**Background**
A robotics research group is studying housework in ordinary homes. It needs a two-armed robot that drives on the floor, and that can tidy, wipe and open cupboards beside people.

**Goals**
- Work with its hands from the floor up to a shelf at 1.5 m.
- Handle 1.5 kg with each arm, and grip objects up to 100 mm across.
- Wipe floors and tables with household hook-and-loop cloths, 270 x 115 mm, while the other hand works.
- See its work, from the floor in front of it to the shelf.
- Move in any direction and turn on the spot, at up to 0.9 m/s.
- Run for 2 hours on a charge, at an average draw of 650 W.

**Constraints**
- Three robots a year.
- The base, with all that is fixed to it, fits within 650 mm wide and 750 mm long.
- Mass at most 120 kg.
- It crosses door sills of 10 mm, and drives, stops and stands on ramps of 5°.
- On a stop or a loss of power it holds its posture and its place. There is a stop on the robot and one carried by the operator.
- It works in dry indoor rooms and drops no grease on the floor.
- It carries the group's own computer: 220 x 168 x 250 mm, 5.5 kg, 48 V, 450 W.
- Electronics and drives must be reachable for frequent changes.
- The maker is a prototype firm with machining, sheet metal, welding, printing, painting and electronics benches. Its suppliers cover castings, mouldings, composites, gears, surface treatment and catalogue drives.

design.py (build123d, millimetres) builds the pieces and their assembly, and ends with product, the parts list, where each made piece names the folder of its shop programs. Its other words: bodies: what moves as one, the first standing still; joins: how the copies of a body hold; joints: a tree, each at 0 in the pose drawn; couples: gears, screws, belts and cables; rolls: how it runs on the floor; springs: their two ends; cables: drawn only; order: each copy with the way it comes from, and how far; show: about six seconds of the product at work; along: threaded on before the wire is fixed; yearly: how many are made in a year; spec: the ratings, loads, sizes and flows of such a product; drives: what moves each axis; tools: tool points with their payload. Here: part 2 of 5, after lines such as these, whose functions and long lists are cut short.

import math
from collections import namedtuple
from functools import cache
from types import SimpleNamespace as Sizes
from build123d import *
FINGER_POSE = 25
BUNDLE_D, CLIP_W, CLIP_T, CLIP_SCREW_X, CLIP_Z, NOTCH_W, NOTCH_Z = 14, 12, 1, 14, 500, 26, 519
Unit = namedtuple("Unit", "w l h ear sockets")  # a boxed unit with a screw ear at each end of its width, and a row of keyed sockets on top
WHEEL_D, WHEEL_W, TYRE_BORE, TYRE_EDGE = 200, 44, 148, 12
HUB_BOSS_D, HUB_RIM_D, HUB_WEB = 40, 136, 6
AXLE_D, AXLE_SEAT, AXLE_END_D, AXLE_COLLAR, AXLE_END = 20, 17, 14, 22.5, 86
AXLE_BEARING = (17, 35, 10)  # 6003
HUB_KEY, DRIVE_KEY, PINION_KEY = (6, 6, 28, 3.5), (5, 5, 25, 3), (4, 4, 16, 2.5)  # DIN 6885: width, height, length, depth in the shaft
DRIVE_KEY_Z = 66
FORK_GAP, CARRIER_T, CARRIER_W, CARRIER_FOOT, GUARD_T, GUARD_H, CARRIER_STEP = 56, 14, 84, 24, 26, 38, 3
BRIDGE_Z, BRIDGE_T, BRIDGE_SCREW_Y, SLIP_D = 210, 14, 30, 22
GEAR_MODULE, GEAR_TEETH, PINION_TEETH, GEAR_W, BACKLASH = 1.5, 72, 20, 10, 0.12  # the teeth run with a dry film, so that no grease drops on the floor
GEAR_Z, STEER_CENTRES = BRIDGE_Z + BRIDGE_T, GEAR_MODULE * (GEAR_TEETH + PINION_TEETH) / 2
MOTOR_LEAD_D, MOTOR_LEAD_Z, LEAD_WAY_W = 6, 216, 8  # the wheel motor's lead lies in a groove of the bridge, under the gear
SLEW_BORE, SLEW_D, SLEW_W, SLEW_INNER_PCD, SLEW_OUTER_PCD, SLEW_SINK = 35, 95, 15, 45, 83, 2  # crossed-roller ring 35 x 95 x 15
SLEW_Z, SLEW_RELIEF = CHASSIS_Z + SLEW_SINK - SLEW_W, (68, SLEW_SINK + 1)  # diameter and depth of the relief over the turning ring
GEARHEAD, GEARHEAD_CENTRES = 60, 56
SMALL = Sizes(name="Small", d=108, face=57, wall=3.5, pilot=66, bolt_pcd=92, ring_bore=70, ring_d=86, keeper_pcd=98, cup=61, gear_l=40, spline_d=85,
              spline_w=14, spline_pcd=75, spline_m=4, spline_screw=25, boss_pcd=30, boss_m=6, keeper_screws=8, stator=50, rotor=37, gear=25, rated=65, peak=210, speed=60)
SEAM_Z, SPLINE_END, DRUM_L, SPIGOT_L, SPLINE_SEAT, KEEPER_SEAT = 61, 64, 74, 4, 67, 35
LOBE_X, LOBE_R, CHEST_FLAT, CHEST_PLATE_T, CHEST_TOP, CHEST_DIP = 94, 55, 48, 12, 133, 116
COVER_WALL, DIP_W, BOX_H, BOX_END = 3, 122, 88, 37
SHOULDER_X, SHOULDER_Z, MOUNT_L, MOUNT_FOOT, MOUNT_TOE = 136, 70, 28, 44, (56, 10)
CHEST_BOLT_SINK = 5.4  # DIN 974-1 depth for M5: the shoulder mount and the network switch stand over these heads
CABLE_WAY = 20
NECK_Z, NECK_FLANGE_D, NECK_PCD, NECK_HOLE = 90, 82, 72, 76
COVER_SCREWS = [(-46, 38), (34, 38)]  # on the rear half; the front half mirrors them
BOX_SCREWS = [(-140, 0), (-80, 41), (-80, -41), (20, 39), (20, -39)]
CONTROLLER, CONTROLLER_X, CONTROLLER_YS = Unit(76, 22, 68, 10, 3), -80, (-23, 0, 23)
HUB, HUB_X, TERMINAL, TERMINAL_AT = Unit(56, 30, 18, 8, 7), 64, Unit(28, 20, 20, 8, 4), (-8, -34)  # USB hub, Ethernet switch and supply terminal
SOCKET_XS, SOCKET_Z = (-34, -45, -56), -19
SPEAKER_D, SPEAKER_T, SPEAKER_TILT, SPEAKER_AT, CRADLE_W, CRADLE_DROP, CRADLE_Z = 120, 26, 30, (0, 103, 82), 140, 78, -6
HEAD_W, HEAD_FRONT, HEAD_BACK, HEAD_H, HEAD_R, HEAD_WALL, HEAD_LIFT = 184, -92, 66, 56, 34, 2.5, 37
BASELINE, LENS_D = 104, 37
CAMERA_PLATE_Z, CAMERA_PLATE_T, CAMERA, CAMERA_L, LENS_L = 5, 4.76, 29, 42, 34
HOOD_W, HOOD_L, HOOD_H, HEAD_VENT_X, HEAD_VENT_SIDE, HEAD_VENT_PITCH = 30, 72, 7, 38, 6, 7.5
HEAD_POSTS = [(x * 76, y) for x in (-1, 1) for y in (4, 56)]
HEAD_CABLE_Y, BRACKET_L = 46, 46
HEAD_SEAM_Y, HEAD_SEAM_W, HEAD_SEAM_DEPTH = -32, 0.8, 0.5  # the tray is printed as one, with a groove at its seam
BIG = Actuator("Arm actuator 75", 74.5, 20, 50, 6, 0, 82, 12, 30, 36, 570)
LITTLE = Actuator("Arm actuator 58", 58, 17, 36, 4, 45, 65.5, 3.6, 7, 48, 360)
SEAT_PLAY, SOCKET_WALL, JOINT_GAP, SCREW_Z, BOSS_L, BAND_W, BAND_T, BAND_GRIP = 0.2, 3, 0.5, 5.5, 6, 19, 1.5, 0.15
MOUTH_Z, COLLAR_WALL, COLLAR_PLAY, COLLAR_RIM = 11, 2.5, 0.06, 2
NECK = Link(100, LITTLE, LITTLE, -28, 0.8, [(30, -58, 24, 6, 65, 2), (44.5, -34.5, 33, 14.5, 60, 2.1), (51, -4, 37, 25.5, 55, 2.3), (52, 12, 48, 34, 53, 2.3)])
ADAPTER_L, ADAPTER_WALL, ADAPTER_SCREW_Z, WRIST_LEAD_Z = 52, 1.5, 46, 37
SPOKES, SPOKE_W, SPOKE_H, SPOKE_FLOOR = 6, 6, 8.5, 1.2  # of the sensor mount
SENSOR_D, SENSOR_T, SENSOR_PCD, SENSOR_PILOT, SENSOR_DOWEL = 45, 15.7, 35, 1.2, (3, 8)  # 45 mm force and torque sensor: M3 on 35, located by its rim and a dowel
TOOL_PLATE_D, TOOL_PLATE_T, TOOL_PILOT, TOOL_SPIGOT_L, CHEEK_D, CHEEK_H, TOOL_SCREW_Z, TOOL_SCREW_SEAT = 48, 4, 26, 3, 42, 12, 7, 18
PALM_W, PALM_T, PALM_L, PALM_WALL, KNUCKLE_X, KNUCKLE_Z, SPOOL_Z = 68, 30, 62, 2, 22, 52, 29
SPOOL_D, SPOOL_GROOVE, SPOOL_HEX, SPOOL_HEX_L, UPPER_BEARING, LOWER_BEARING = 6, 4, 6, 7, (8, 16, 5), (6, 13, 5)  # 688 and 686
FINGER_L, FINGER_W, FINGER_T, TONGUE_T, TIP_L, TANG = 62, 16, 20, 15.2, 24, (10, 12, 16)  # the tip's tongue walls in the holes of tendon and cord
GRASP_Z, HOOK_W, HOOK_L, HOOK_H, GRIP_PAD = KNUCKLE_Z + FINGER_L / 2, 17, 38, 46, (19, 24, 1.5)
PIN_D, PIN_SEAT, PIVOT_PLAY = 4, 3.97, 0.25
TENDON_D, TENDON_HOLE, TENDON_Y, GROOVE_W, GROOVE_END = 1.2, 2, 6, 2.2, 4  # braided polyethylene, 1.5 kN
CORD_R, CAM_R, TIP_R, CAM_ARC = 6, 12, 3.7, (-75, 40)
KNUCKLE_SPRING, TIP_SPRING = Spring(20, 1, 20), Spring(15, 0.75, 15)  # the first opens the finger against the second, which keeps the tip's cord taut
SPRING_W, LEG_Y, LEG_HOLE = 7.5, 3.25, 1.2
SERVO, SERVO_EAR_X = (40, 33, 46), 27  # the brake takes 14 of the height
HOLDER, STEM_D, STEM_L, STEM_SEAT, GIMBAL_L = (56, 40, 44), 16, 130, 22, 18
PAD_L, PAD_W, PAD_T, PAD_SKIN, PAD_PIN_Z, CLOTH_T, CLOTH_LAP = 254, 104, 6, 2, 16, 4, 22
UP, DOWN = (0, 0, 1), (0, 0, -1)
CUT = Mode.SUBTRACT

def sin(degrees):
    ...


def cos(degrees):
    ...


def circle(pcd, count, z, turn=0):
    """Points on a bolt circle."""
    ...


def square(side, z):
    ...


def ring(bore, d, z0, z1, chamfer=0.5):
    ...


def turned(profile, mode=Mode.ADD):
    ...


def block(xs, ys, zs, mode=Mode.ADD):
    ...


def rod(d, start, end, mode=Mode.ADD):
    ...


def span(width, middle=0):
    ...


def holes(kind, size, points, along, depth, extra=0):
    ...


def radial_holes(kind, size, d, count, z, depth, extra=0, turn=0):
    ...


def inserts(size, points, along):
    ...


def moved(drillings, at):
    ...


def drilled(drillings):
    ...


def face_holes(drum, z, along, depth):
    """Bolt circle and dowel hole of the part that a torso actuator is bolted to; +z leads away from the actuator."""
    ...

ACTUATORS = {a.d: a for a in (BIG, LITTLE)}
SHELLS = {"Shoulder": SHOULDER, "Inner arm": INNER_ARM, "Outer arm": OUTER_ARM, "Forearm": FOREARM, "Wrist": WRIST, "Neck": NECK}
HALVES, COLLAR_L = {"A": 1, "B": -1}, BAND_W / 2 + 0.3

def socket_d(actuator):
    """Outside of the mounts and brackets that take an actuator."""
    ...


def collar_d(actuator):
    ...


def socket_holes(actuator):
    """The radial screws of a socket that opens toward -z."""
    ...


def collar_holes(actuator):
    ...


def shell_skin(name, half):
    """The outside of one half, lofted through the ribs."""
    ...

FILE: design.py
@cache
def make_half_shell(name, half):
    skin, shell = shell_skin(name, half), SHELLS[name]
    with BuildPart() as part:
        thicken(skin, HALVES[half] * shell.skin)
        for mouth, a in zip(shell_mouths(shell), (shell.tube, shell.cup)):
            add(mouth * Solid.make_cylinder(a.shell_d / 2 + 3, MOUTH_Z + 3, Plane.XY.offset(-3)), mode=CUT)
    return part.part


def shell_mouths(shell):
    """The sockets at the tube and at the cup; z points into the shell."""
    return Plane((0, 0, shell.offset), x_dir=(0, 1, 0), z_dir=(1, 0, 0)).location, Plane((shell.length, 0, 0), x_dir=(0, 1, 0), z_dir=UP).location


def socket_profile(actuator, play):
    bore = actuator.d + play
    return [(0, 0), (bore + 2 + 2 * JOINT_GAP, 0), (bore, JOINT_GAP + 1), (bore, actuator.seat), (0, actuator.seat)]


def collar_profile(a):
    """The mouth of a shell, which lies under the joint ring; the skin is welded to its rim."""
    bore = a.d + COLLAR_PLAY
    return [(bore, JOINT_GAP, 0.6), (collar_d(a), JOINT_GAP, 0.2), (collar_d(a), COLLAR_L), (a.shell_d, COLLAR_L, 0.5), (a.shell_d, MOUTH_Z), (a.shell_d - 2 * COLLAR_RIM, MOUTH_Z), (bore, COLLAR_L - 0.5)]


@cache
def make_collar(d):
    with BuildPart() as collar:
        turned(collar_profile(ACTUATORS[d]))
        drilled(collar_holes(ACTUATORS[d]))
    return collar.part


@cache
def make_joint_band(d):
    """A split ring that grips the collar below z = 0 and clears the one above."""
    bore = collar_d(ACTUATORS[d])
    with BuildPart() as band:
        turned([(bore - BAND_GRIP, -BAND_W / 2), (bore + 2 * BAND_T, -BAND_W / 2, 0.5), (bore + 2 * BAND_T, BAND_W / 2, 0.5), (bore + 0.6, BAND_W / 2), (bore + 0.6, 0), (bore - BAND_GRIP, 0)])
        block((0, bore), span(0.8), span(2 * BAND_W), CUT)
    return band.part


ADAPTER_TOP, ADAPTER_BORE = ADAPTER_L - SPOKE_FLOOR, LITTLE.d + SEAT_PLAY
ADAPTER_HOLES = radial_holes("countersunk", 3, collar_d(LITTLE), SPOKES, ADAPTER_SCREW_Z, COLLAR_WALL + 0.5, turn=30)
SPOKE_END_HOLES = radial_holes("tapped", 3, LITTLE.d, SPOKES, ADAPTER_SCREW_Z, 6, 1.5, turn=30)
SPOKE_HOLES = holes("clear", 3, circle(SENSOR_PCD, 3, ADAPTER_L - SPOKE_H, 30), UP, SPOKE_H)
SPOKE_DOWEL = holes("reamed", SENSOR_DOWEL[0] - 0.02, circle(SENSOR_PCD, 1, ADAPTER_L - SPOKE_H, 90), UP, SPOKE_H)
SENSOR_MOUNT_PROFILE = [(TOOL_PILOT, ADAPTER_L - SPOKE_H), (LITTLE.d, ADAPTER_L - SPOKE_H, 0.5), (LITTLE.d, ADAPTER_TOP), (collar_d(LITTLE), ADAPTER_TOP), (collar_d(LITTLE), ADAPTER_L, 0.3), (TOOL_PLATE_D, ADAPTER_L),
                        (TOOL_PLATE_D, ADAPTER_L + SENSOR_PILOT), (SENSOR_D + 0.04, ADAPTER_L + SENSOR_PILOT, 0.3), (SENSOR_D + 0.04, ADAPTER_L), (TOOL_PILOT, ADAPTER_L)]
TOOL_PLATE_HOLES = holes("countersunk", 3, [p for p in circle(SENSOR_PCD, 6, TOOL_PLATE_T, 30) if abs(p[1]) < TOOL_PILOT / 2], DOWN, TOOL_PLATE_T)
TOOL_PLATE_DOWEL = holes("reamed", SENSOR_DOWEL[0] - 0.02, circle(SENSOR_PCD, 1, TOOL_PLATE_T), DOWN, TOOL_PLATE_T)
SENSOR_HOLES = holes("tapped", 3, circle(SENSOR_PCD, 3, 0, 30), UP, 6.5) + holes("tapped", 3, [(h.at.X, h.at.Y, SENSOR_T) for h in TOOL_PLATE_HOLES], DOWN, 6.5)
SENSOR_DOWEL_HOLES = holes("plain", SENSOR_DOWEL[0] + 0.03, circle(SENSOR_PCD, 1, 0, 90), UP, 4.2) + holes("plain", SENSOR_DOWEL[0] + 0.03, circle(SENSOR_PCD, 1, SENSOR_T), DOWN, 4.2)
TOOL_PLATE_PROFILE = [(TOOL_PILOT, 0), (SENSOR_D + 0.04, 0), (SENSOR_D + 0.04, -SENSOR_PILOT, 0.3), (TOOL_PLATE_D, -SENSOR_PILOT), (TOOL_PLATE_D, TOOL_PLATE_T), (CHEEK_D, TOOL_PLATE_T + CHEEK_H),
                      (TOOL_PILOT, TOOL_PLATE_T + CHEEK_H)]
CHEEK_GAP = PALM_T + SEAT_PLAY  # the cross screw draws both cheeks on to the tongue of a tool
TOOL_SCREW = holes("counterbored", 4, [(0, -TOOL_PLATE_D / 2, TOOL_PLATE_T + TOOL_SCREW_Z)], (0, 1, 0), (TOOL_PLATE_D - CHEEK_GAP) / 2, TOOL_PLATE_D / 2 - TOOL_SCREW_SEAT)
TOOL_THREAD = holes("tapped", 4, [(0, TOOL_PLATE_D / 2, TOOL_PLATE_T + TOOL_SCREW_Z)], (0, -1, 0), (TOOL_PLATE_D - CHEEK_GAP) / 2)


@cache
def make_wrist_adapter():
    a, d, hollow = LITTLE, collar_d(LITTLE), collar_d(LITTLE) - 2 * ADAPTER_WALL
    with BuildPart() as adapter:
        turned([(ADAPTER_BORE, JOINT_GAP, 0.6), (d, JOINT_GAP, 0.3), (d, ADAPTER_TOP), (ADAPTER_BORE, ADAPTER_TOP, 0.4), (ADAPTER_BORE, ADAPTER_SCREW_Z - 4), (hollow, ADAPTER_SCREW_Z - 5), (hollow, a.seat + 3),
                (a.d - 3, a.seat + 1), (a.d - 3, a.seat), (hollow, a.seat), (hollow, MOUTH_Z), (ADAPTER_BORE, MOUTH_Z - 1)])
        drilled(collar_holes(a) + ADAPTER_HOLES + radial_holes("plain", 6, d, 1, WRIST_LEAD_Z, 4, turn=90))
    return adapter.part


def spokes():
    with BuildSketch() as star:
        with PolarLocations(0, SPOKES // 2, 30, 180):
            Rectangle(collar_d(LITTLE), SPOKE_W)
    return star.sketch_local


@cache
def make_sensor_mount():
    gaps = Circle(collar_d(LITTLE)) - spokes()
    with BuildPart() as mount:
        turned(SENSOR_MOUNT_PROFILE)
        extrude(Plane.XY.offset(ADAPTER_TOP) * gaps, SPOKE_H, dir=DOWN, mode=CUT)
        drilled(SPOKE_END_HOLES + SPOKE_HOLES + SPOKE_DOWEL)
    return mount.part


@cache
def make_wrist_sensor():
    with BuildPart() as sensor:
        turned([(9.5, 0), (SENSOR_D, 0, 0.4), (SENSOR_D, 10), (SENSOR_D - 2, 10), (SENSOR_D - 2, 11), (SENSOR_D, 11), (SENSOR_D, SENSOR_T, 0.4), (9.5, SENSOR_T)])
        drilled(SENSOR_HOLES + SENSOR_DOWEL_HOLES)
    return sensor.part


@cache
def make_tool_plate():
    with BuildPart() as plate:
        turned(TOOL_PLATE_PROFILE)
        block(span(2 * TOOL_PLATE_D), span(CHEEK_GAP), (TOOL_PLATE_T, TOOL_PLATE_T + CHEEK_H), CUT)
        drilled(TOOL_PLATE_HOLES + TOOL_PLATE_DOWEL + TOOL_SCREW + TOOL_THREAD)
    return plate.part


# ======== Gripper: z points forward, the fingers open along x, the servo sits on +y ========

def tool_tongue():
    """What the tool plate takes: a spigot and the way of the cross screw, in a tube."""
    d = TOOL_PILOT - SEAT_PLAY
    turned([(0, -TOOL_SPIGOT_L), (d, -TOOL_SPIGOT_L, 0.8), (d, 1), (0, 1)])
    rod(d - 2 * PALM_WALL, (0, 0, -TOOL_SPIGOT_L), (0, 0, PALM_WALL), CUT)
    rod(8.5, (0, -PALM_T / 2 + 1, TOOL_SCREW_Z), (0, PALM_T / 2 - 1, TOOL_SCREW_Z))
    drilled(holes("clear", 4, [(0, -PALM_T / 2, TOOL_SCREW_Z)], (0, 1, 0), PALM_T))


PALM_INSERTS = inserts(3, [(x, PALM_T / 2, SPOOL_Z) for x in (-SERVO_EAR_X, SERVO_EAR_X)], (0, -1, 0))
SERVO_HOLES = holes("clear", 3, [(x, 0, 3) for x in (-SERVO_EAR_X, SERVO_EAR_X)], DOWN, 3)
SERVO_SHAFT, SPOOL_FLANGE, SPOOL_GRIP, GLUE_PLAY = 9, 10, 0.005, 0.04  # the bearings sit k5 on the spool, and are glued into bored seats
# Along the spool from the servo's face: the groove, and the two bearings that carry the pull of the tendons
SPOOL_GROOVE_ZS, UPPER_BEARING_Z = span(SPOOL_GROOVE, TENDON_Y - PALM_T / 2), -UPPER_BEARING[2] - 0.5
LOWER_BEARING_Z = SPOOL_GROOVE_ZS[0] - 1 - LOWER_BEARING[2]
SPOOL_PROFILE = [(0, LOWER_BEARING_Z), (LOWER_BEARING[0] + SPOOL_GRIP, LOWER_BEARING_Z, 0.3), *((d, SPOOL_GROOVE_ZS[0] - 1) for d in (LOWER_BEARING[0] + SPOOL_GRIP, SPOOL_D + 2)), (SPOOL_D + 2, SPOOL_GROOVE_ZS[0]),
                 *((SPOOL_D, z) for z in SPOOL_GROOVE_ZS), (SPOOL_FLANGE, SPOOL_GROOVE_ZS[1]), *((d, UPPER_BEARING_Z) for d in (SPOOL_FLANGE, UPPER_BEARING[0] + SPOOL_GRIP)),
                 (UPPER_BEARING[0] + SPOOL_GRIP, SPOOL_HEX_L, 1.2), (0, SPOOL_HEX_L)]
SPOOL_SEATS = [(UPPER_BEARING[1] + GLUE_PLAY, UPPER_BEARING_Z), (LOWER_BEARING[1] + GLUE_PLAY, LOWER_BEARING_Z)]
SPOOL_CORD_HOLE = radial_holes("plain", 1.6, SPOOL_D, 1, sum(SPOOL_GROOVE_ZS) / 2, SPOOL_D)  # one line passes it, and each of its ends is a tendon
HOOK_INSERT = inserts(3, [(0, -TANG[1] / 2, TIP_L + TANG[2] / 2)], (0, 1, 0))
HOOK_SCREW = holes("countersunk", 3, [(0, -FINGER_T / 2 - 1, TIP_L + TANG[2] / 2)], (0, 1, 0), 5)
SLOT_FLOOR, CAM_YS = KNUCKLE_Z - FINGER_W / 2 - 1, (SPRING_W / 2 + 0.25, TENDON_Y + GROOVE_W / 2 + 1.4)
TUNNEL_R = (CAM_R * cos(CAM_ARC[1]) - TIP_R) / (1 - cos(CAM_ARC[1]))  # the tendon leaves the cam on an arc that brings it in line with the tip's pulley
TUNNEL_Z = (CAM_R + TUNNEL_R) * sin(CAM_ARC[1])
PALM_PINS = holes("reamed", PIN_SEAT, [(x, -PALM_T / 2, KNUCKLE_Z) for x in (-KNUCKLE_X, KNUCKLE_X)], (0, 1, 0), PALM_T)
FINGER_PIN = holes("reamed", PIN_SEAT, [(0, -FINGER_T / 2, FINGER_L)], (0, 1, 0), FINGER_T)


def pivot(d, z, thickness):
    rod(d, (0, -thickness / 2, z), (0, thickness / 2, z), CUT)


def pulley_groove(lever, xs, ys, end):
    """Leaves a pulley round the pivot."""
    with BuildSketch(Plane.XZ.offset(-max(ys))) as groove:
        with Locations((sum(xs) / 2, end)):
            Rectangle(max(xs) - min(xs), FINGER_W + end, align=(Align.CENTER, Align.MAX))
        Circle(lever - TENDON_D / 2, mode=CUT)
    extrude(groove.sketch, amount=max(ys) - min(ys), mode=CUT)


def on_cam(side, angle, r=CAM_R):
    return -side * r * cos(angle), r * sin(angle)


def cam_sector(side, inner, outer, ys, mode):
    with BuildSketch(Plane.XZ.offset(-max(ys))) as sector:
        Circle(outer)
        Circle(inner, mode=CUT)
        Polygon((0, 0), *(on_cam(side, angle, 3 * CAM_R) for angle in (CAM_ARC[0], 0, CAM_ARC[1])[::-side]), align=None, mode=Mode.INTERSECT)
    extrude(sector.sketch, amount=max(ys) - min(ys), mode=mode)


def spring_leg(x, z, angle, reach):
    """A point on the leg that points back from a pivot, in line with the link that the pivot carries."""
    return x - reach * sin(angle), -LEG_Y, z - reach * cos(angle)


def palm_outline(inset, top):
    with BuildSketch(Plane.XZ) as outline:
        half = [(TOOL_PLATE_D / 2 - 1 - 0.6 * inset, inset), (PALM_W / 2 - inset, 20 + inset / 4), (PALM_W / 2 - inset, top)]
        Polygon(*half, *((-x, z) for x, z in half[::-1]), align=None)
    return outline.sketch


@cache
def make_palm():
    outside, inside, slot, floor, face = palm_outline(0, PALM_L), palm_outline(PALM_WALL, SLOT_FLOOR - PALM_WALL), FINGER_T + 2 * PIVOT_PLAY, SLOT_FLOOR - PALM_WALL, PALM_T / 2
    cords = [(side * (KNUCKLE_X - CORD_R), -TENDON_Y) for side in (-1, 1)]  # they keep the fingertips from bending outward, and are knotted at the back
    legs = [[spring_leg(side * KNUCKLE_X, KNUCKLE_Z, side * FINGER_POSE, reach) for reach in (0, KNUCKLE_SPRING.leg + 1)] for side in (-1, 1)]
    coils = [[(side * KNUCKLE_X, y, KNUCKLE_Z) for y in span(2 * CAM_YS[0])] for side in (-1, 1)]  # each spring lies in a dip of the slot's floor
    with BuildPart() as room:
        extrude(inside, face - PALM_WALL, both=True)
        rod(UPPER_BEARING[1] + 2 * PALM_WALL, (0, -face, SPOOL_Z), (0, face, SPOOL_Z), CUT)
        for side, cord, leg in zip((-1, 1), cords, legs):
            block((side * (SERVO_EAR_X - 4.5), side * PALM_W), (face - 8.5, face), span(9, SPOOL_Z), CUT)
            rod(7, (*cord, 0), (*cord, 7), CUT)
            rod(4.5, *leg, CUT)
            block(span(KNUCKLE_SPRING.d - 6, side * KNUCKLE_X), span(2 * CAM_YS[0] + 2), (floor - 1, floor), CUT)
    with BuildPart() as palm:
        extrude(outside, face, both=True)
        fillet(palm.edges().filter_by(Axis.Y).group_by(Axis.Z)[-1], 9)
        chamfer(palm.faces().filter_by(Axis.Y).edges(), 1.5)
        block(span(PALM_W + 2), span(slot), (SLOT_FLOOR, PALM_L), CUT)
        add(room.part, mode=CUT)
        for d, z in (*SPOOL_SEATS, (LOWER_BEARING[1] - 2, PALM_WALL - PALM_T)):
            rod(d, (0, face + z, SPOOL_Z), (0, face, SPOOL_Z), CUT)
        block(span(2 * CAM_R), span(SPOOL_GROOVE, TENDON_Y), (SPOOL_Z - 2, floor), CUT)  # the tendons run free from the spool to the cams
        block(span(2 * KNUCKLE_X + 2), (CAM_YS[0] - 0.5, CAM_YS[1] + 0.5), (floor - 1, SLOT_FLOOR), CUT)
        for cord, leg, coil in zip(cords, legs, coils):
            rod(TENDON_HOLE, (*cord, 0), (*cord, SLOT_FLOOR), CUT)
            rod(2 * TENDON_HOLE, (*cord, 0), (*cord, 5), CUT)
            rod(LEG_HOLE, *leg, CUT)
            rod(KNUCKLE_SPRING.d + 1, *coil, CUT)
        tool_tongue()
        drilled(PALM_INSERTS + PALM_PINS)
    return palm.part


def finger_root(thickness, spring):
    """Pivot bore and the slot in which the spring lies."""
    pivot(PIN_D + PIVOT_PLAY, 0, thickness)
    block(span(FINGER_W + 2), span(2 * CAM_YS[0]), (-FINGER_W, spring.d / 2 + 1), CUT)
    rod(LEG_HOLE, (0, LEG_Y, 0), (0, LEG_Y, spring.leg + 1), CUT)


@cache
def make_finger(side):
    lane = Plane.XZ.offset(-TENDON_Y)
    with BuildLine(lane) as tunnel:
        RadiusArc(on_cam(side, CAM_ARC[1]), (-side * TIP_R, TUNNEL_Z), -side * TUNNEL_R)
        Line((-side * TIP_R, TUNNEL_Z), (-side * TIP_R, FINGER_L))
    with BuildPart() as finger:
        with BuildSketch(Plane.XZ):
            with Locations((0, FINGER_L / 2)):
                SlotCenterToCenter(FINGER_L, FINGER_W, rotation=90)
        extrude(amount=FINGER_T / 2, both=True)
        chamfer(finger.faces().filter_by(Axis.Y).edges(), 1)
        block(span(FINGER_W + 2), span(TONGUE_T + 2 * PIVOT_PLAY), (FINGER_L - FINGER_W / 2 - 1, FINGER_L + FINGER_W), CUT)
        finger_root(FINGER_T, KNUCKLE_SPRING)
        drilled(FINGER_PIN)
        rod(LEG_HOLE, *(spring_leg(0, FINGER_L, -side * FINGER_POSE, reach) for reach in (0, TIP_SPRING.leg + 1)), CUT)
        pulley_groove(CORD_R, span(FINGER_W + 2), span(GROOVE_W, -TENDON_Y), GROOVE_END)
        rod(TENDON_HOLE, (-side * CORD_R, -TENDON_Y, GROOVE_END), (-side * CORD_R, -TENDON_Y, FINGER_L), CUT)
        block((side * 1.5, side * (FINGER_W / 2 - 1.8)), span(FINGER_T - 3.6), (KNUCKLE_SPRING.d / 2, FINGER_L - TIP_SPRING.leg - 2), CUT)  # hollow
        for far, start in ((LEG_Y - 1.8, KNUCKLE_SPRING.d / 2), (TENDON_Y - GROOVE_W, KNUCKLE_SPRING.leg + 3)):  # and between cord and tendon, round the spring's leg
            block((side * 1.5, -side * (FINGER_W / 2 - 1.8)), (GROOVE_W - TENDON_Y, far), (start, FINGER_L - FINGER_W / 2 - 3), CUT)
        cam_sector(side, PIN_D, CAM_R + 1, CAM_YS, Mode.ADD)
        cam_sector(side, CAM_R - TENDON_D / 2, CAM_R + 1.5, span(GROOVE_W, TENDON_Y), CUT)
        with BuildSketch(Plane((-side * TIP_R, TENDON_Y, FINGER_L))) as bore:
            Circle(TENDON_HOLE / 2)
        sweep(bore.sketch, tunnel.wire(), mode=CUT)
    return finger.part


@cache
def make_fingertip(side):
    with BuildPart() as tip:
        with BuildSketch(Plane.XZ):
            with Locations((0, FINGER_W / 2)):
                SlotCenterToCenter(FINGER_W, FINGER_W, rotation=90)
        extrude(amount=TONGUE_T / 2, both=True)
        block(span(FINGER_W), span(FINGER_T), (FINGER_W / 2 + 1, TIP_L))
        block(span(TANG[0]), span(TANG[1]), (TIP_L, TIP_L + TANG[2]))
        chamfer(tip.faces().sort_by(Axis.Z)[-1].edges(), 0.8)
        finger_root(TONGUE_T, TIP_SPRING)
        block(span(FINGER_W - 4), (-CAM_YS[0], LEG_Y - 1.8), (0, TIP_L - 2), CUT)  # hollow
        for flank, lever in ((-1, CORD_R), (1, TIP_R)):  # cord and tendon each pass a rib, and are knotted behind it
            groove = (flank * TONGUE_T, flank * (TENDON_Y - GROOVE_W / 2))
            pulley_groove(lever, (-side * 1.5, -side * FINGER_W), groove, FINGER_W / 2 + 1)
            rod(1.5, (-FINGER_W, flank * TENDON_Y, lever + 0.1), (FINGER_W, flank * TENDON_Y, lever + 0.1), CUT)
            block((side * 5, side * FINGER_W), groove, span(4, lever), CUT)
        drilled(HOOK_INSERT)
    return tip.part


def grip_pad_outline():
    with BuildSketch() as outline:
        RectangleRounded(*GRIP_PAD[:2], 3)
    return outline.sketch_local


@cache
def make_grip_pad():
    outline = grip_pad_outline()
    with BuildPart() as pad:
        extrude(outline, GRIP_PAD[2])
    return pad.part


@cache
def make_hook():
    half, end = FINGER_T / 2 + 1, TIP_L + HOOK_L
    with BuildPart() as hook:
        with BuildSketch(Plane.YZ):
            with BuildLine():
                Polyline((half, TIP_L + 12), (half, TIP_L), (-half, TIP_L), (-half, end - 16))
                Spline((-half, end - 16), (4, end - 1), (HOOK_H - half - 6, end - 3), (HOOK_H - half + 6, end - 12), tangents=((0, 1), (0.6, -0.8)))
                Line((HOOK_H - half + 6, end - 12), (HOOK_H - half + 3, end - 14))
                Spline((HOOK_H - half + 3, end - 14), (half + 10, end - 13), (half, TIP_L + 12), tangents=((-1, 0.4), (0, -1)))
            make_face()
        extrude(amount=HOOK_W / 2, both=True)
        with BuildSketch():  # the horn tapers toward its point
            Polygon((-HOOK_W, -HOOK_H), (HOOK_W, -HOOK_H), (HOOK_W, 0), (HOOK_W / 2, half + 2), (3, HOOK_H), (-3, HOOK_H), (-HOOK_W / 2, half + 2), (-HOOK_W, 0), align=None)
        extrude(amount=2 * end, mode=Mode.INTERSECT)
        block(span(TANG[0] + SEAT_PLAY), span(TANG[1] + SEAT_PLAY), (TIP_L, TIP_L + TANG[2] + 0.5), CUT)
        for ys, zs in ((span(FINGER_T - 3), (TIP_L + TANG[2], end - 11)), ((-3, 15), (end - 13, end - 4.5))):  # hollow, into the root of the horn
            block(span(HOOK_W - 4), ys, zs, CUT)
        drilled(HOOK_SCREW)
    return hook.part


@cache
def make_torsion_spring(sizes):
    with BuildPart() as spring:
        rod(sizes.d, (0, -SPRING_W / 2, 0), (0, SPRING_W / 2, 0))
        pivot(sizes.d - 2 * sizes.wire, 0, SPRING_W)
        for side in (-1, 1):
            rod(sizes.wire - 0.02, (0, side * LEG_Y, side * (sizes.d - sizes.wire) / 2), (0, side * LEG_Y, side * sizes.leg))
    return spring.part


@cache
def make_servo_case():
    w, l, h = SERVO
    with BuildPart() as case:
        with BuildSketch():
            RectangleRounded(2 * SERVO_EAR_X + 9, l - 9, 4)
        extrude(amount=3)
        with BuildSketch():
            RectangleRounded(w, l - 4, 2)
        extrude(amount=h)
        with BuildSketch(Plane.XY.offset(h - 8)):
            RectangleRounded(w + 2, l, 3)
        extrude(amount=8)
        chamfer(case.faces().sort_by(Axis.Z)[-1].edges(), 1.5)
        for z in range(7, 22, 4):  # cooling slots
            for side in (-1, 1):
                block((side * w / 2, side * (w / 2 - 1)), span(l - 14), (z, z + 2), CUT)
        rod(SERVO_SHAFT + 0.06, (0, 0, 0), (0, 0, 14), CUT)
        drilled(SERVO_HOLES)
    return case.part


def hexagon(across_flats):
    with BuildSketch() as outline:
        RegularPolygon(across_flats / 2, 6, major_radius=False)
    return outline.sketch_local


@cache
def make_servo_shaft():
    socket = hexagon(SPOOL_HEX)
    with BuildPart() as shaft:
        rod(SERVO_SHAFT, (0, 0, 0.5), (0, 0, 13.9))
        extrude(socket, SPOOL_HEX_L + 1, mode=CUT)
    return shaft.part


@cache
def make_spool():
    flats = Circle(SPOOL_FLANGE) - hexagon(SPOOL_HEX - 0.06)
    with BuildPart() as spool:
        turned(SPOOL_PROFILE)
        extrude(flats, SPOOL_HEX_L, dir=UP, mode=CUT)
        drilled(SPOOL_CORD_HOLE)
    return spool.part


# ======== Wiping tool ========

STEM_Z, GIMBAL_W, SWIVEL_W, SWIVEL_PLAY = HOLDER[2] - STEM_SEAT, 10, 20, 1
STEM_PIN = holes("reamed", PIN_SEAT, [(-SWIVEL_W / 2, 0, STEM_L)], (1, 0, 0), SWIVEL_W)
PAD_PIN = holes("reamed", PIN_SEAT, [(0, -SWIVEL_W / 2, PAD_PIN_Z)], (0, 1, 0), SWIVEL_W)
STEM_SCREW = holes("counterbored", 3, [(0, -HOLDER[1] / 2, STEM_Z + STEM_SEAT / 2)], (0, 1, 0), HOLDER[1] / 2, HOLDER[1] / 2 - STEM_D / 2 - 5)
STEM_INSERT = inserts(3, [(0, 1 - STEM_D / 2, STEM_SEAT / 2)], (0, 1, 0))


@cache
def holder_body(inset):
    w, t, h = HOLDER
    with BuildPart() as body:
        for z, narrower in ((inset, (0, 0)), (h * 0.6, (0, 0)), (h - inset, (24, 8))):
            with BuildSketch(Plane.XY.offset(z)):
                RectangleRounded(w - narrower[0] - 2 * inset, t - narrower[1] - 2 * inset, 10 - inset)
        loft(ruled=True)
        for side in (-1, 1):
            block(span(w), (side * (PALM_T / 2 - inset), side * t), (0, CHEEK_H + 0.5 + inset), CUT)
    return body.part


@cache
def make_pad_holder():
    outside, inside, (_, t, h), screw_z = holder_body(0), holder_body(PALM_WALL + 0.5), HOLDER, STEM_SCREW[0].at.Z
    with BuildPart() as room:
        add(inside)
        rod(STEM_D + 6, (0, 0, STEM_Z - 3), (0, 0, h), CUT)
        rod(11, (0, -t, screw_z), (0, 0, screw_z), CUT)
    with BuildPart() as holder:
        add(outside)
        add(room.part, mode=CUT)
        rod(TOOL_PILOT - SEAT_PLAY - 2 * PALM_WALL, (0, 0, 0), (0, 0, 2 * PALM_WALL), CUT)
        tool_tongue()
        rod(STEM_D + SEAT_PLAY, (0, 0, STEM_Z), (0, 0, h), CUT)
        drilled(STEM_SCREW)
    return holder.part


@cache
def make_stem():
    with BuildPart() as stem:
        turned([(0, 0), (STEM_D, 0, 1), (STEM_D, STEM_L - 14), (0, STEM_L - 14)])
        with BuildSketch(Plane.YZ):
            with Locations((0, STEM_L - 8)):
                SlotCenterToCenter(16, 13, rotation=90)
        extrude(amount=SWIVEL_W / 2, both=True)
        block(span(GIMBAL_W + 2 * SWIVEL_PLAY), span(STEM_D + 2), (STEM_L - 8, STEM_L + 8), CUT)
        rod(7, (0, -STEM_D, STEM_SEAT / 2), (0, 1 - STEM_D / 2, STEM_SEAT / 2), CUT)
        drilled(STEM_INSERT + STEM_PIN)
    return stem.part


@cache
def make_gimbal():
    with BuildPart() as gimbal:
        for plane, mode in ((Plane.YZ, Mode.ADD), (Plane.XZ, Mode.INTERSECT)):
            with BuildSketch(plane):
                with Locations((0, GIMBAL_L / 2)):
                    SlotCenterToCenter(GIMBAL_L + (plane == Plane.XZ), GIMBAL_W + (plane == Plane.XZ), rotation=90)
            extrude(amount=GIMBAL_W / 2 + (plane == Plane.XZ), both=True, mode=mode)
        rod(PIN_D + SWIVEL_PLAY, (-GIMBAL_W, 0, 0), (GIMBAL_W, 0, 0), CUT)
        pivot(PIN_D + SWIVEL_PLAY, GIMBAL_L, 2 * GIMBAL_W)
    return gimbal.part


@cache
def make_pad_plate():
    with BuildPart() as plate:
        with BuildSketch():
            RectangleRounded(PAD_W, PAD_L, 10)
        extrude(amount=PAD_T)
        with BuildSketch(Plane.XY.offset(PAD_T)):
            SlotOverall(PAD_L - 16, PAD_W - 2 * CLOTH_LAP - 14, rotation=90)
        extrude(amount=3, taper=40)
        with BuildSketch():  # the underside is a grid of ribs
            with GridLocations((PAD_W - 4) / 4, (PAD_L - 4) / 8, 4, 8):
                RectangleRounded((PAD_W - 4) / 4 - PAD_SKIN, (PAD_L - 4) / 8 - PAD_SKIN, 6)
        extrude(amount=PAD_T - PAD_SKIN, mode=CUT)
        with BuildSketch(Plane.XZ):
            with Locations((0, PAD_PIN_Z - 4)):
                SlotCenterToCenter(8, 12, rotation=90)
        extrude(amount=SWIVEL_W / 2, both=True)
        block(span(14), span(GIMBAL_W + 2 * SWIVEL_PLAY), (PAD_T + 3, 2 * PAD_PIN_Z), CUT)
        drilled(PAD_PIN)
        for x in (-12, 12):  # cups into which the corners of a larger cloth can be tucked
            for y in (-96, 96):
                rod(12, (x, y, PAD_T), (x, y, PAD_T + 4), CUT)
    return plate.part


@cache
def make_cloth():
    with BuildPart() as cloth:
        with BuildSketch(Plane.XZ):
            with Locations((0, PAD_T / 2 - 1)):
                RectangleRounded(PAD_W + 2 * CLOTH_T, PAD_T + 2 * CLOTH_T - 2, 4)
        extrude(amount=PAD_L / 2 + 10, both=True)
        block(span(PAD_W - 0.04), span(2 * PAD_L), (0, PAD_T), CUT)
        block(span(PAD_W - 2 * CLOTH_LAP), span(2 * PAD_L), (0, 2 * PAD_T), CUT)
    return cloth.part


# ======== Chest: the origin is under the middle of its plate; the torso enters under the lobe at +x ========

def chest_outline(inset=0):
    with BuildSketch() as outline:
        Rectangle(2 * LOBE_X, 2 * (CHEST_FLAT - inset))
        with Locations((-LOBE_X, 0), (LOBE_X, 0)):
            Circle(LOBE_R - inset)
        fillet(outline.vertices().filter_by(lambda v: abs(v.X) < LOBE_X - 1), 12 + inset)
    return outline.sketch_local


CHEST_FACE = Pos(LOBE_X, 0, 0)
HUB_FRAMES = [Pos(side * HUB_X, 0, CHEST_PLATE_T) * Rot(0, 0, 90) for side in (-1, 1)]  # USB hub and Ethernet switch
MOUNT_SCREWS = [(-50, -15), (-50, 15), (-35, -15), (-35, 15)]  # from the shoulder's face, and across
MOUNT_FRAMES = [Plane((side * SHOULDER_X, 0, SHOULDER_Z), x_dir=(0, -side, 0), z_dir=(-side, 0, 0)).location for side in (1, -1)]

def chest_plate_holes():
    top = CHEST_PLATE_T
    bolts = face_holes(SMALL, top, DOWN, top)
    return {"torso": moved([h._replace(kind="counterbored", extra=CHEST_BOLT_SINK) for h in bolts[:-1]], CHEST_FACE), "dowel": moved(bolts[-1:], CHEST_FACE),
            "mounts": holes("tapped", 4, [(side * (SHOULDER_X + x), y, top) for side in (1, -1) for x, y in MOUNT_SCREWS], DOWN, top),
            "neck": holes("tapped", 4, circle(NECK_PCD, 4, top, 45), DOWN, top),
            "covers": holes("counterbored", 3, [(x, side * y, 0) for side in (-1, 1) for x, y in COVER_SCREWS], UP, top, 4),
            "box": holes("tapped", 3, [(x, y, 0) for x, y in BOX_SCREWS], UP, top),
            "hubs": [h for at in HUB_FRAMES for h in under(unit_holes(HUB), at, 3, top, top)],
            "terminal": holes("tapped", 3, [(TERMINAL_AT[0] + h.at.X, TERMINAL_AT[1], 0) for h in unit_holes(TERMINAL)], UP, top),
            "controllers": holes("tapped", 3, [(CONTROLLER_X + h.at.X, y, 0) for y in CONTROLLER_YS for h in unit_holes(CONTROLLER)], UP, top)}


CHEST_EDGE_HOLES = holes("tapped", 4, [(x, -CHEST_FLAT, CHEST_PLATE_T / 2) for x in (-22, 0, 22)], (0, 1, 0), 7, 2)  # for accessories
CHEST_BORES = [(LOBE_X, 0, CABLE_WAY, CHEST_PLATE_T), (0, 0, 48, CHEST_PLATE_T), (LOBE_X, 0, SMALL.pilot + 0.02, SPIGOT_L + 0.5)]  # cable ways and the torso's pilot


@cache
def make_chest_plate():
    outline = chest_outline()
    with BuildPart() as plate:
        extrude(outline, CHEST_PLATE_T)
        for x, y, d, depth in CHEST_BORES:
            rod(d, (x, y, 0), (x, y, depth), CUT)
        drilled([h for group in chest_plate_holes().values() for h in group] + CHEST_EDGE_HOLES)
    return plate.part


MOUNT_DROP = SHOULDER_Z - CHEST_PLATE_T
MOUNT_FOOT_HOLES = holes("clear", 4, [(y, MOUNT_TOE[1] - MOUNT_DROP, -x) for x, y in MOUNT_SCREWS], (0, -1, 0), MOUNT_TOE[1])
MOUNT_CABLE_HOLE = holes("plain", CABLE_WAY, [(0, MOUNT_TOE[1] - MOUNT_DROP, SHOULDER_X - LOBE_X)], (0, -1, 0), MOUNT_TOE[1])
MOUNT_COLLAR_HOLES = socket_holes(BIG)[:4]
MOUNT_BORE = BIG.boss + 8


def mount_outline():
    with BuildSketch() as outline:
        Circle(socket_d(BIG) / 2)
        with Locations((0, -MOUNT_DROP / 2)):
            Rectangle(MOUNT_FOOT, MOUNT_DROP)
        fillet(outline.vertices().filter_by(lambda v: -MOUNT_DROP + 1 < v.Y < -1), 10)
    return outline.sketch_local


@cache
def make_shoulder_mount():
    outline = mount_outline()
    with BuildPart() as mount:
        extrude(Plane.XY.offset(JOINT_GAP) * outline, MOUNT_L - JOINT_GAP)
        block(span(MOUNT_FOOT), (-MOUNT_DROP, MOUNT_TOE[1] - MOUNT_DROP), (MOUNT_L, MOUNT_TOE[0]))
        turned([(0, 0), (BIG.d + 2.24, 0), (BIG.d + 0.04, 1.1), (BIG.d + 0.04, BIG.seat), (MOUNT_BORE, BIG.seat), (MOUNT_BORE, MOUNT_L), (0, MOUNT_L)], CUT)
        drilled(MOUNT_FOOT_HOLES + MOUNT_CABLE_HOLE + MOUNT_COLLAR_HOLES)
    return mount.part


NECK_MOUNT_L, NECK_FLANGE_T = NECK_Z - CHEST_PLATE_T, 5
NECK_FLANGE_HOLES = holes("clear", 4, circle(NECK_PCD, 4, NECK_MOUNT_L - NECK_FLANGE_T, 45), UP, NECK_FLANGE_T)
NECK_CABLE_HOLES = radial_holes("plain", CABLE_WAY, socket_d(LITTLE), 4, NECK_Z - 46, 9)
NECK_SIDE_HOLES = socket_holes(LITTLE) + NECK_CABLE_HOLES


def neck_mount_profile():
    a, foot = LITTLE, NECK_MOUNT_L - NECK_FLANGE_T
    return [(a.d + 0.04, JOINT_GAP, 0.6), (socket_d(a), JOINT_GAP, 0.3), (socket_d(a), foot), (NECK_FLANGE_D, foot, 0.5), (NECK_FLANGE_D, NECK_MOUNT_L, 0.5), (a.d - 2, NECK_MOUNT_L, 0.5), (a.d - 2, a.seat), (a.d + 0.04, a.seat)]


@cache
def make_neck_mount():
    with BuildPart() as mount:
        turned(neck_mount_profile())
        drilled(NECK_FLANGE_HOLES + NECK_SIDE_HOLES)
    return mount.part


CRADLE_SCREWS = [(-50, 36), (50, 36), (-50, 76), (50, 76)]
COVER_WINDOW_W, COVER_WINDOW_ZS = 78, (36, 58)  # the leads of bundle and speaker pass the rear cover with their plugs on


def cover_inserts(side):
    return inserts(3, [(x, side * y, CHEST_PLATE_T) for x, y in COVER_SCREWS], UP)


def cradle_screw_holes():
    return holes("clear", 3, [(x, CHEST_FLAT - COVER_WALL, z) for x, z in CRADLE_SCREWS], (0, 1, 0), COVER_WALL)


@cache
def chest_body(inset):
    """The white tier: two round shoulders and the dip for the neck between them."""
    outline = chest_outline(inset)
    with BuildPart() as body:
        extrude(Plane.XY.offset(CHEST_PLATE_T) * outline, CHEST_TOP - CHEST_PLATE_T - inset)
        fillet(body.faces().sort_by(Axis.Z)[-1].edges(), 4.5 - inset)
        with BuildSketch(Plane.XZ):
            with Locations((0, CHEST_DIP - inset + 30)):
                RectangleRounded(DIP_W + 2 * inset, 60, 9 + inset)
        extrude(amount=LOBE_R + 1, both=True, mode=CUT)
    return body.part


@cache
def make_chest_cover(side):
    outside, inside = chest_body(0), chest_body(COVER_WALL)
    with BuildPart() as cover:
        add(outside)
        add(inside, mode=CUT)
        for x, y in COVER_SCREWS:
            block(span(10, x), (side * (y - 5), side * (CHEST_FLAT - 1)), (CHEST_PLATE_T, CHEST_PLATE_T + 10))
        for end in (-1, 1):
            rod(BIG.shell_d + 4, (end * LOBE_X, 0, SHOULDER_Z), (end * 2 * LOBE_X, 0, SHOULDER_Z), CUT)
        rod(NECK_HOLE, (0, 0, NECK_Z), (0, 0, CHEST_TOP), CUT)
        block(span(4 * LOBE_X), (side * 0.1, -side * 2 * LOBE_R), (0, 2 * CHEST_TOP), CUT)
        drilled(cover_inserts(side))
        if side > 0:
            drilled(cradle_screw_holes())
            block(span(COVER_WINDOW_W), (CHEST_FLAT - COVER_WALL, LOBE_R), COVER_WINDOW_ZS, CUT)
            block((-30, -4), (20, CHEST_FLAT - COVER_WALL - 2), (CHEST_DIP - 6, CHEST_TOP), CUT)  # camera leads
    return cover.part


BOX_BOLTS = holes("counterbored", 3, [(x, y, -BOX_H) for x, y in BOX_SCREWS], UP, BOX_H, BOX_H - 8)


@cache
def make_controller_box():
    outside, inside = chest_outline(0.3), chest_outline(COVER_WALL)
    with BuildPart() as room:
        extrude(inside, COVER_WALL - BOX_H)
        block((BOX_END - COVER_WALL, 2 * LOBE_X), span(4 * LOBE_R), (0, -BOX_H), CUT)
        for x, y in BOX_SCREWS:
            if y:
                block(span(10, x), (y - math.copysign(4.5, y), math.copysign(LOBE_R, y)), (0, -12), CUT)
            else:
                block((x + 5, -2 * LOBE_X), span(10), (0, -12), CUT)
    with BuildPart() as box:
        extrude(outside, -BOX_H)
        fillet(box.faces().sort_by(Axis.Z)[0].edges(), 2)
        block((BOX_END, 2 * LOBE_X), span(4 * LOBE_R), (0, -BOX_H), CUT)
        add(room.part, mode=CUT)
        drilled(BOX_BOLTS + holes("plain", 6.4, [(x, CHEST_FLAT + 2, SOCKET_Z) for x in SOCKET_XS], (0, -1, 0), 6))
        for x in range(-110, 20, 12):  # vents in the floor
            block(span(4, x), span(56), (-BOX_H, COVER_WALL - BOX_H), CUT)
    return box.part


@cache
def make_panel_socket():
    with BuildPart() as socket:
        turned([(0, -7), (6, -7), (6, 0), (0, 0)])
        with BuildSketch():
            RegularPolygon(4, 6, major_radius=False)
        extrude(amount=2)
        turned([(3.5, 2), (6, 2), (6, 7, 0.5), (3.5, 7)])
    return socket.part


SPEAKER_PLANE = Plane(SPEAKER_AT, x_dir=(-1, 0, 0), z_dir=(0, cos(SPEAKER_TILT), sin(SPEAKER_TILT)))
CRADLE_INSERTS = inserts(3, [(x, CHEST_FLAT, z) for x, z in CRADLE_SCREWS], (0, 1, 0))
BUNDLE_Y, BUNDLE_SLOT = 96, (18, 34)
CRADLE_CLIP = Pos(0, BUNDLE_Y + BUNDLE_D / 2 + CLIP_T, 8) * Rot(0, 0, 180)


@cache
def make_cradle():
    chest, r = chest_outline(), SPEAKER_D / 2 + 4
    with BuildPart() as cradle:
        with BuildSketch(SPEAKER_PLANE.offset(-4)):
            with BuildLine():
                ThreePointArc((r * cos(10), r * sin(10)), (0, r), (-r * cos(10), r * sin(10)))
                FilletPolyline((-r * cos(10), r * sin(10)), (-CRADLE_W / 2, -CRADLE_DROP + 36), (-CRADLE_W / 2 + 28, -CRADLE_DROP), (CRADLE_W / 2 - 28, -CRADLE_DROP),
                               (CRADLE_W / 2, -CRADLE_DROP + 36), (r * cos(10), r * sin(10)), radius=30)
            make_face()
        extrude(amount=-SPEAKER_D)
        fillet(cradle.faces().sort_by(Axis(SPEAKER_AT, SPEAKER_PLANE.z_dir))[-1].edges(), 2.5)
        block(span(2 * CRADLE_W), (CHEST_FLAT, -SPEAKER_D), span(4 * SPEAKER_D), CUT)
        block(span(2 * CRADLE_W), span(4 * SPEAKER_D), (CRADLE_Z, -SPEAKER_D), CUT)
        extrude(chest, 2 * CHEST_TOP, both=True, mode=CUT)
        rod(SPEAKER_D + 0.6, SPEAKER_AT, SPEAKER_PLANE.offset(-13).origin, CUT)
        with Locations(SPEAKER_PLANE.offset(-SPEAKER_T)):
            Cone(SPEAKER_D / 2 - 10, SPEAKER_D / 2 + 0.3, SPEAKER_T - 13, align=(Align.CENTER, Align.CENTER, Align.MIN), mode=CUT)
        with BuildSketch(Plane.YZ):  # hollow for the cables
            Polygon((CHEST_FLAT, CRADLE_Z + 5), (94, CRADLE_Z + 5), (122, 10), (CHEST_FLAT + 22, 98), (CHEST_FLAT, 98), align=None)
        extrude(amount=40, both=True, mode=CUT)
        seat, zs = CRADLE_CLIP.position.Y, span(CLIP_W + 4, CRADLE_CLIP.position.Z)
        block(span(CLIP_W, -CLIP_SCREW_X - 1), (seat, seat + 12), zs)
        block((-CLIP_SCREW_X - 7, BUNDLE_D), (seat - 20, seat), zs, CUT)
        with BuildSketch(Plane.XY.offset(CRADLE_Z)):  # the plugs pass this slot one by one
            with Locations((0, BUNDLE_Y + 4)):
                SlotOverall(*BUNDLE_SLOT[::-1], rotation=90)
        extrude(amount=CRADLE_CLIP.position.Z - CLIP_W / 2 - CRADLE_Z + 4, mode=CUT)
        drilled(CRADLE_INSERTS + moved(CLIP_INSERT, CRADLE_CLIP))
    return cradle.part


@cache
def make_speakerphone():
    d = SPEAKER_D
    with BuildPart() as speaker:
        turned([(0, -SPEAKER_T), (d - 24, -SPEAKER_T), (d, -12), (d, -2, 1.5), (d - 26, 2), (d - 27, 1), (d - 29, 1), (d - 30, 2.4), (d / 2, 5), (0, 5.8)])
        with BuildSketch(Plane.XY.offset(6)):  # grille
            for k in range(1, 11):
                with PolarLocations(4.1 * k, 6 * k):
                    Circle(1.1)
        extrude(amount=-5, mode=CUT)
    return speaker.part


# ======== Head: the origin is under the tray, above the tilt axis ========

BRACKET_SCREWS = [(x, y) for x in (-12, 6) for y in (-20, 20)]
BRACKET_INSERTS = inserts(4, [(y, HEAD_LIFT, -NECK.offset - x) for x, y in BRACKET_SCREWS], (0, -1, 0))
CAMERA_Z, CAMERA_Y = CAMERA_PLATE_Z + CAMERA_PLATE_T + CAMERA / 2, HEAD_FRONT + LENS_L - 2
CAMERA_HOLES = holes("tapped", 3, [(x, y, -CAMERA / 2) for x, y in ((-9, 8), (9, 8), (0, 32))], UP, 5)
IMU, IMU_Y = Unit(24, 24, 10, 8, 1), -48
CAMERA_PLATE_W, CAMERA_PLATE_YS, CAMERA_PLATE_TAIL = 2 * (BASELINE / 2 + 15), (-66, -18), (44, 30)
LID_Z = HEAD_H - HEAD_WALL
LID_INSERTS = inserts(3, [(x, y, LID_Z - 9) for x, y in HEAD_POSTS], UP)
POST_SEAT = 8
TRAY_SCREWS = holes("counterbored", 3, [(x, y, 0) for x, y in HEAD_POSTS], UP, LID_Z - 9, LID_Z - 9 - POST_SEAT)


def camera_frames():
    return [Pos(side * BASELINE / 2, CAMERA_Y, CAMERA_Z) for side in (-1, 1)]


def camera_plate_holes():
    top = CAMERA_PLATE_Z + CAMERA_PLATE_T
    return {"bracket": holes("clear", 4, [(x, y, top) for x, y in BRACKET_SCREWS], DOWN, CAMERA_PLATE_T),
            "cameras": holes("countersunk", 3, [(*tuple(h.at)[:2], CAMERA_PLATE_Z) for at in camera_frames() for h in moved(CAMERA_HOLES, at)], UP, CAMERA_PLATE_T),
            "imu": holes("tapped", 3, [(h.at.X, IMU_Y, top) for h in unit_holes(IMU)], DOWN, CAMERA_PLATE_T)}


def camera_plate_outline():
    (front, back), (tail, end), half = CAMERA_PLATE_YS, CAMERA_PLATE_TAIL, CAMERA_PLATE_W / 2
    with BuildSketch() as outline:
        Polygon((-half, front), (half, front), (half, back), (tail / 2, back), (tail / 2, end), (-tail / 2, end), (-tail / 2, back), (-half, back), align=None)
        fillet(outline.vertices(), 5)
    return outline.sketch_local


@cache
def make_camera_plate():
    outline = camera_plate_outline()
    with BuildPart() as plate:
        extrude(Plane.XY.offset(CAMERA_PLATE_Z) * outline, CAMERA_PLATE_T)
        drilled([h for group in camera_plate_holes().values() for h in group])
    return plate.part


@cache
def make_head_bracket():
    """It is the socket of the tilt actuator, along z; the head lies on its flat, at +y."""
    r = socket_d(LITTLE) / 2
    with BuildPart() as bracket:
        rod(2 * r, (0, 0, JOINT_GAP), (0, 0, BRACKET_L))
        block(span(2 * r), (0, HEAD_LIFT), (12, BRACKET_L))
        chamfer(bracket.faces().sort_by(Axis.Z)[-1].edges(), 1)
        turned(socket_profile(LITTLE, SEAT_PLAY), CUT)
        rod(LITTLE.d - 8, (0, 0, 0), (0, 0, BRACKET_L - 4), CUT)
        drilled(socket_holes(LITTLE) + BRACKET_INSERTS)
    return bracket.part


def head_vents(y0, y1):
    """Two strips of triangular holes."""
    rows = int((y1 - y0) / HEAD_VENT_PITCH)
    with BuildSketch() as vents:
        for turn in (0, 1):
            with Locations([(side * HEAD_VENT_X + (column - 1.5) * 6.2, y0 + row * HEAD_VENT_PITCH + (0.7 if turn else -0.7))
                            for side in (-1, 1) for row in range(rows + 1) for column in range(4) if (row + column) % 2 == turn]):
                RegularPolygon(HEAD_VENT_SIDE / math.sqrt(3), 3, rotation=90 if not turn else -90)
    return vents.sketch_local


@cache
def head_body(inset):
    with BuildPart() as body:
        block(span(HEAD_W - 2 * inset), (HEAD_FRONT + inset, HEAD_BACK - inset), (inset, LID_Z))
        fillet(body.edges().filter_by(Axis.Y).group_by(Axis.Z)[0], HEAD_R - inset)
        if not inset:
            fillet([e for face in body.faces().filter_by(Axis.Y) for e in face.edges() if e.center().Z < LID_Z - 1], 2)
    return body.part


@cache
def make_head_tray():
    outside, inside, vents = head_body(0), head_body(HEAD_WALL), head_vents(-72, 54)
    with BuildPart() as seam:
        block(span(HEAD_W + 2), span(HEAD_SEAM_W, HEAD_SEAM_Y), (-1, LID_Z))
        add(head_body(HEAD_SEAM_DEPTH), mode=CUT)
    with BuildPart() as tray:
        add(outside)
        add(inside, mode=CUT)
        block(span(CAMERA_PLATE_TAIL[0]), span(2 * CAMERA_PLATE_TAIL[1]), (1, CAMERA_PLATE_Z))
        for x, y in HEAD_POSTS:
            rod(10, (x, y, 1), (x, y, LID_Z - 9))
        add(outside, mode=Mode.INTERSECT)
        add(seam.part, mode=CUT)
        extrude(vents, HEAD_WALL, mode=CUT)
        drilled(holes("clear", 4, [(x, y, 0) for x, y in BRACKET_SCREWS], UP, CAMERA_PLATE_Z) + TRAY_SCREWS + holes("plain", 18, [(0, HEAD_CABLE_Y, 0)], UP, HEAD_WALL)
                + holes("plain", LENS_D + 1, [(side * BASELINE / 2, HEAD_FRONT, CAMERA_Z) for side in (-1, 1)], (0, 1, 0), HEAD_WALL))
    return tray.part


@cache
def make_head_lid():
    vents = head_vents(-76, 54)
    with BuildPart() as lid:
        with BuildSketch(Plane.XY.offset(LID_Z)):
            with Locations((0, (HEAD_FRONT + HEAD_BACK) / 2)):
                RectangleRounded(HEAD_W, HEAD_BACK - HEAD_FRONT, 2)
        extrude(amount=HEAD_WALL)
        fillet(lid.faces().sort_by(Axis.Z)[-1].edges(), 1.5)
        with BuildSketch(Plane.XZ.offset(2 - HEAD_BACK)):  # hood, open toward the front
            with Locations((0, HEAD_H)):
                RectangleRounded(HOOD_W, 2 * HOOD_H, 2.4)
        extrude(amount=HOOD_L)
        block(span(HEAD_W), (HEAD_FRONT, HEAD_BACK), (0, LID_Z), CUT)
        block(span(HOOD_W - 4), (HEAD_BACK - 2 - HOOD_L, HEAD_BACK - 6), (HEAD_H, HEAD_H + HOOD_H - 2), CUT)
        block(span(HOOD_W - 4), (HEAD_BACK - 30, HEAD_BACK - 6), (LID_Z, HEAD_H), CUT)
        for x, y in HEAD_POSTS:
            rod(10, (x, y, LID_Z - 9), (x, y, LID_Z))
        extrude(Plane.XY.offset(LID_Z) * vents, HEAD_WALL, mode=CUT)
        drilled(LID_INSERTS)
    return lid.part


@cache
def make_camera():
    with BuildPart() as camera:
        block(span(CAMERA), (0, CAMERA_L), span(CAMERA))
        chamfer(camera.edges().filter_by(Axis.Y), 1)
        block(span(12), (CAMERA_L, CAMERA_L + 4), span(5))  # USB 3 socket
        rod(25.4, (0, 0, 0), (0, 4, 0), CUT)  # C mount
        drilled(CAMERA_HOLES)
    return camera.part


@cache
def make_lens():
    with BuildPart() as lens:
        turned([(0, -4), (25.4, -4), (25.4, 0), (28, 0), (28, 16), (LENS_D, 20), (LENS_D, LENS_L, 0.6), (LENS_D - 4, LENS_L), (LENS_D - 6, LENS_L - 3), (0, LENS_L - 3)])
        with Locations((0, 0, LENS_L - 14)):
            Sphere(16, arc_size1=42, align=None)
    return lens.part


# ======== Wheel modules: the origin is on the floor under the steering axis; turned parts lie along their own z ========

AXLE_Z = WHEEL_D / 2
TYRE_PROFILE = [(TYRE_BORE, -WHEEL_W / 2), (WHEEL_D, -WHEEL_W / 2), (WHEEL_D, WHEEL_W / 2), (TYRE_BORE, WHEEL_W / 2)]
HUB_PROFILE = ring(AXLE_D, TYRE_BORE - 0.2, -WHEEL_W / 2, WHEEL_W / 2, 1)
HUB_WINDOWS, HUB_WINDOW_D = circle(88, 6, 0), 32
SPACER_PROFILE = ring(AXLE_SEAT + 0.05, AXLE_COLLAR, -FORK_GAP / 2, -WHEEL_W / 2, 0.3)
BEARING_END = FORK_GAP / 2 + AXLE_BEARING[2]
AXLE_PROFILE = [(0, -BEARING_END - 1), (AXLE_SEAT + 0.01, -BEARING_END - 1, 0.6), (AXLE_SEAT + 0.01, 1 - WHEEL_W / 2), (AXLE_D - 0.02, 1 - WHEEL_W / 2, 0.6), (AXLE_D - 0.02, WHEEL_W / 2),
                (AXLE_COLLAR, WHEEL_W / 2, 0.3), (AXLE_COLLAR, FORK_GAP / 2, 0.3), (AXLE_SEAT + 0.01, FORK_GAP / 2), (AXLE_SEAT + 0.01, BEARING_END + 1, 0.5),
                (AXLE_END_D - 0.02, BEARING_END + 1), (AXLE_END_D - 0.02, AXLE_END, 0.8), (0, AXLE_END)]
AXLE_SEATS = [(-BEARING_END - 1, 1 - WHEEL_W / 2), (FORK_GAP / 2, BEARING_END + 1)]  # ground
AXLE_KEYS = [(HUB_KEY, AXLE_D, 0), (DRIVE_KEY, AXLE_END_D, DRIVE_KEY_Z)]


def keyway_top(key, bore):
    return bore / 2 + key[1] - key[3] + 0.3


def keyway(key, bore, z0, z1):
    block((0, keyway_top(key, bore)), span(key[0]), (z0, z1), CUT)


def key_seat(key, d, z):
    with BuildSketch(Plane.YZ.offset(d / 2 - key[3])) as slot:
        with Locations((0, z)):
            SlotOverall(key[2], key[0], rotation=90)
    extrude(slot.sketch, key[1], mode=CUT)


@cache
def make_tyre():
    with BuildPart() as tyre:
        turned(TYRE_PROFILE)
        fillet([e for e in tyre.edges().filter_by(GeomType.CIRCLE) if e.radius > TYRE_BORE / 2 + 1], TYRE_EDGE)
    return tyre.part


@cache
def make_wheel_hub():
    with BuildPart() as hub:
        turned(HUB_PROFILE)
        for side in (-1, 1):
            turned([(HUB_BOSS_D, side * HUB_WEB / 2), (HUB_RIM_D, side * HUB_WEB / 2), (HUB_RIM_D, side * WHEEL_W), (HUB_BOSS_D, side * WHEEL_W)], CUT)
        with Locations(HUB_WINDOWS):
            Hole(HUB_WINDOW_D / 2)
        keyway(HUB_KEY, AXLE_D, -WHEEL_W, WHEEL_W)
    return hub.part


@cache
def make_axle():
    with BuildPart() as axle:
        turned(AXLE_PROFILE)
        for key, d, z in AXLE_KEYS:
            key_seat(key, d, z)
    return axle.part


@cache
def make_axle_spacer():
    with BuildPart() as spacer:
        turned(SPACER_PROFILE)
    return spacer.part


# A carrier lies with its inner face on z = 0, the axle at the origin and +y up.
CARRIER_TOP, CARRIER_BOTTOM = GEAR_Z - AXLE_Z - 0.5, CARRIER_FOOT - AXLE_Z
CARRIER_BOLTS = holes("counterbored", 6, [(x, BRIDGE_Z + BRIDGE_T / 2 - AXLE_Z, CARRIER_T) for x in (-BRIDGE_SCREW_Y, BRIDGE_SCREW_Y)], DOWN, CARRIER_T - CARRIER_STEP, 6)
CARRIER_TAPS = holes("tapped", 4, square(GEARHEAD_CENTRES, CARRIER_T), DOWN, CARRIER_T)
CARRIER_LIP, CARRIER_WINDOW = 30, (44, 46, 66)  # bore behind the bearing; width, height and middle of the window


@cache
def make_carrier():
    with BuildPart() as carrier:
        with BuildSketch():
            with Locations((0, (CARRIER_TOP + CARRIER_BOTTOM) / 2)):
                RectangleRounded(CARRIER_W, CARRIER_TOP - CARRIER_BOTTOM, 3)
        extrude(amount=CARRIER_T + GUARD_T)
        block(span(2 * CARRIER_W), (CARRIER_BOTTOM + GUARD_H, 2 * CARRIER_TOP), (CARRIER_T, CARRIER_T + GUARD_T), CUT)  # what stays is the kerb guard
        block(span(2 * CARRIER_W), (BRIDGE_Z - AXLE_Z, 2 * CARRIER_TOP), (0, CARRIER_STEP), CUT)
        with BuildSketch():
            with Locations((0, CARRIER_WINDOW[2])):
                RectangleRounded(*CARRIER_WINDOW[:2], 10)
        extrude(amount=CARRIER_T, mode=CUT)
        with BuildSketch():
            with Locations((0, CARRIER_BOTTOM + GUARD_H / 2)):
                RectangleRounded(CARRIER_W - 12, GUARD_H - 10, 8)
        extrude(amount=CARRIER_T + GUARD_T - 5, mode=CUT)
        with BuildSketch():
            with Locations((0, CARRIER_TOP)):
                SlotCenterToCenter(2 * (CARRIER_TOP + AXLE_Z - MOTOR_LEAD_Z), LEAD_WAY_W, rotation=90)
        extrude(amount=CARRIER_T, mode=CUT)
        seat = AXLE_BEARING[1] + 0.01
        turned([(0, 0), (seat + 1, 0), (seat, 0.5), (seat, AXLE_BEARING[2]), (CARRIER_LIP, AXLE_BEARING[2]), (CARRIER_LIP, CARRIER_T), (0, CARRIER_T)], CUT)
        drilled(CARRIER_BOLTS + CARRIER_TAPS)
    return carrier.part


BRIDGE_W, GEAR_BORE = FORK_GAP + 2 * CARRIER_STEP, 28
BRIDGE_BOLTS = holes("counterbored", 4, circle(SLEW_INNER_PCD, 6, BRIDGE_Z, 30), UP, BRIDGE_T, 5)
BRIDGE_TAPS = [h for side in (-1, 1) for h in holes("tapped", 6, [(side * BRIDGE_W / 2, y, BRIDGE_Z + BRIDGE_T / 2) for y in (-BRIDGE_SCREW_Y, BRIDGE_SCREW_Y)], (-side, 0, 0), 14, 3)]
GEAR_TIP_D, PINION_TIP_D = GEAR_MODULE * (GEAR_TEETH + 2), GEAR_MODULE * (PINION_TEETH + 2)
GEAR_HOLES = holes("clear", 4, circle(SLEW_INNER_PCD, 6, SLEW_Z, 30), DOWN, SLEW_Z - GEAR_Z)
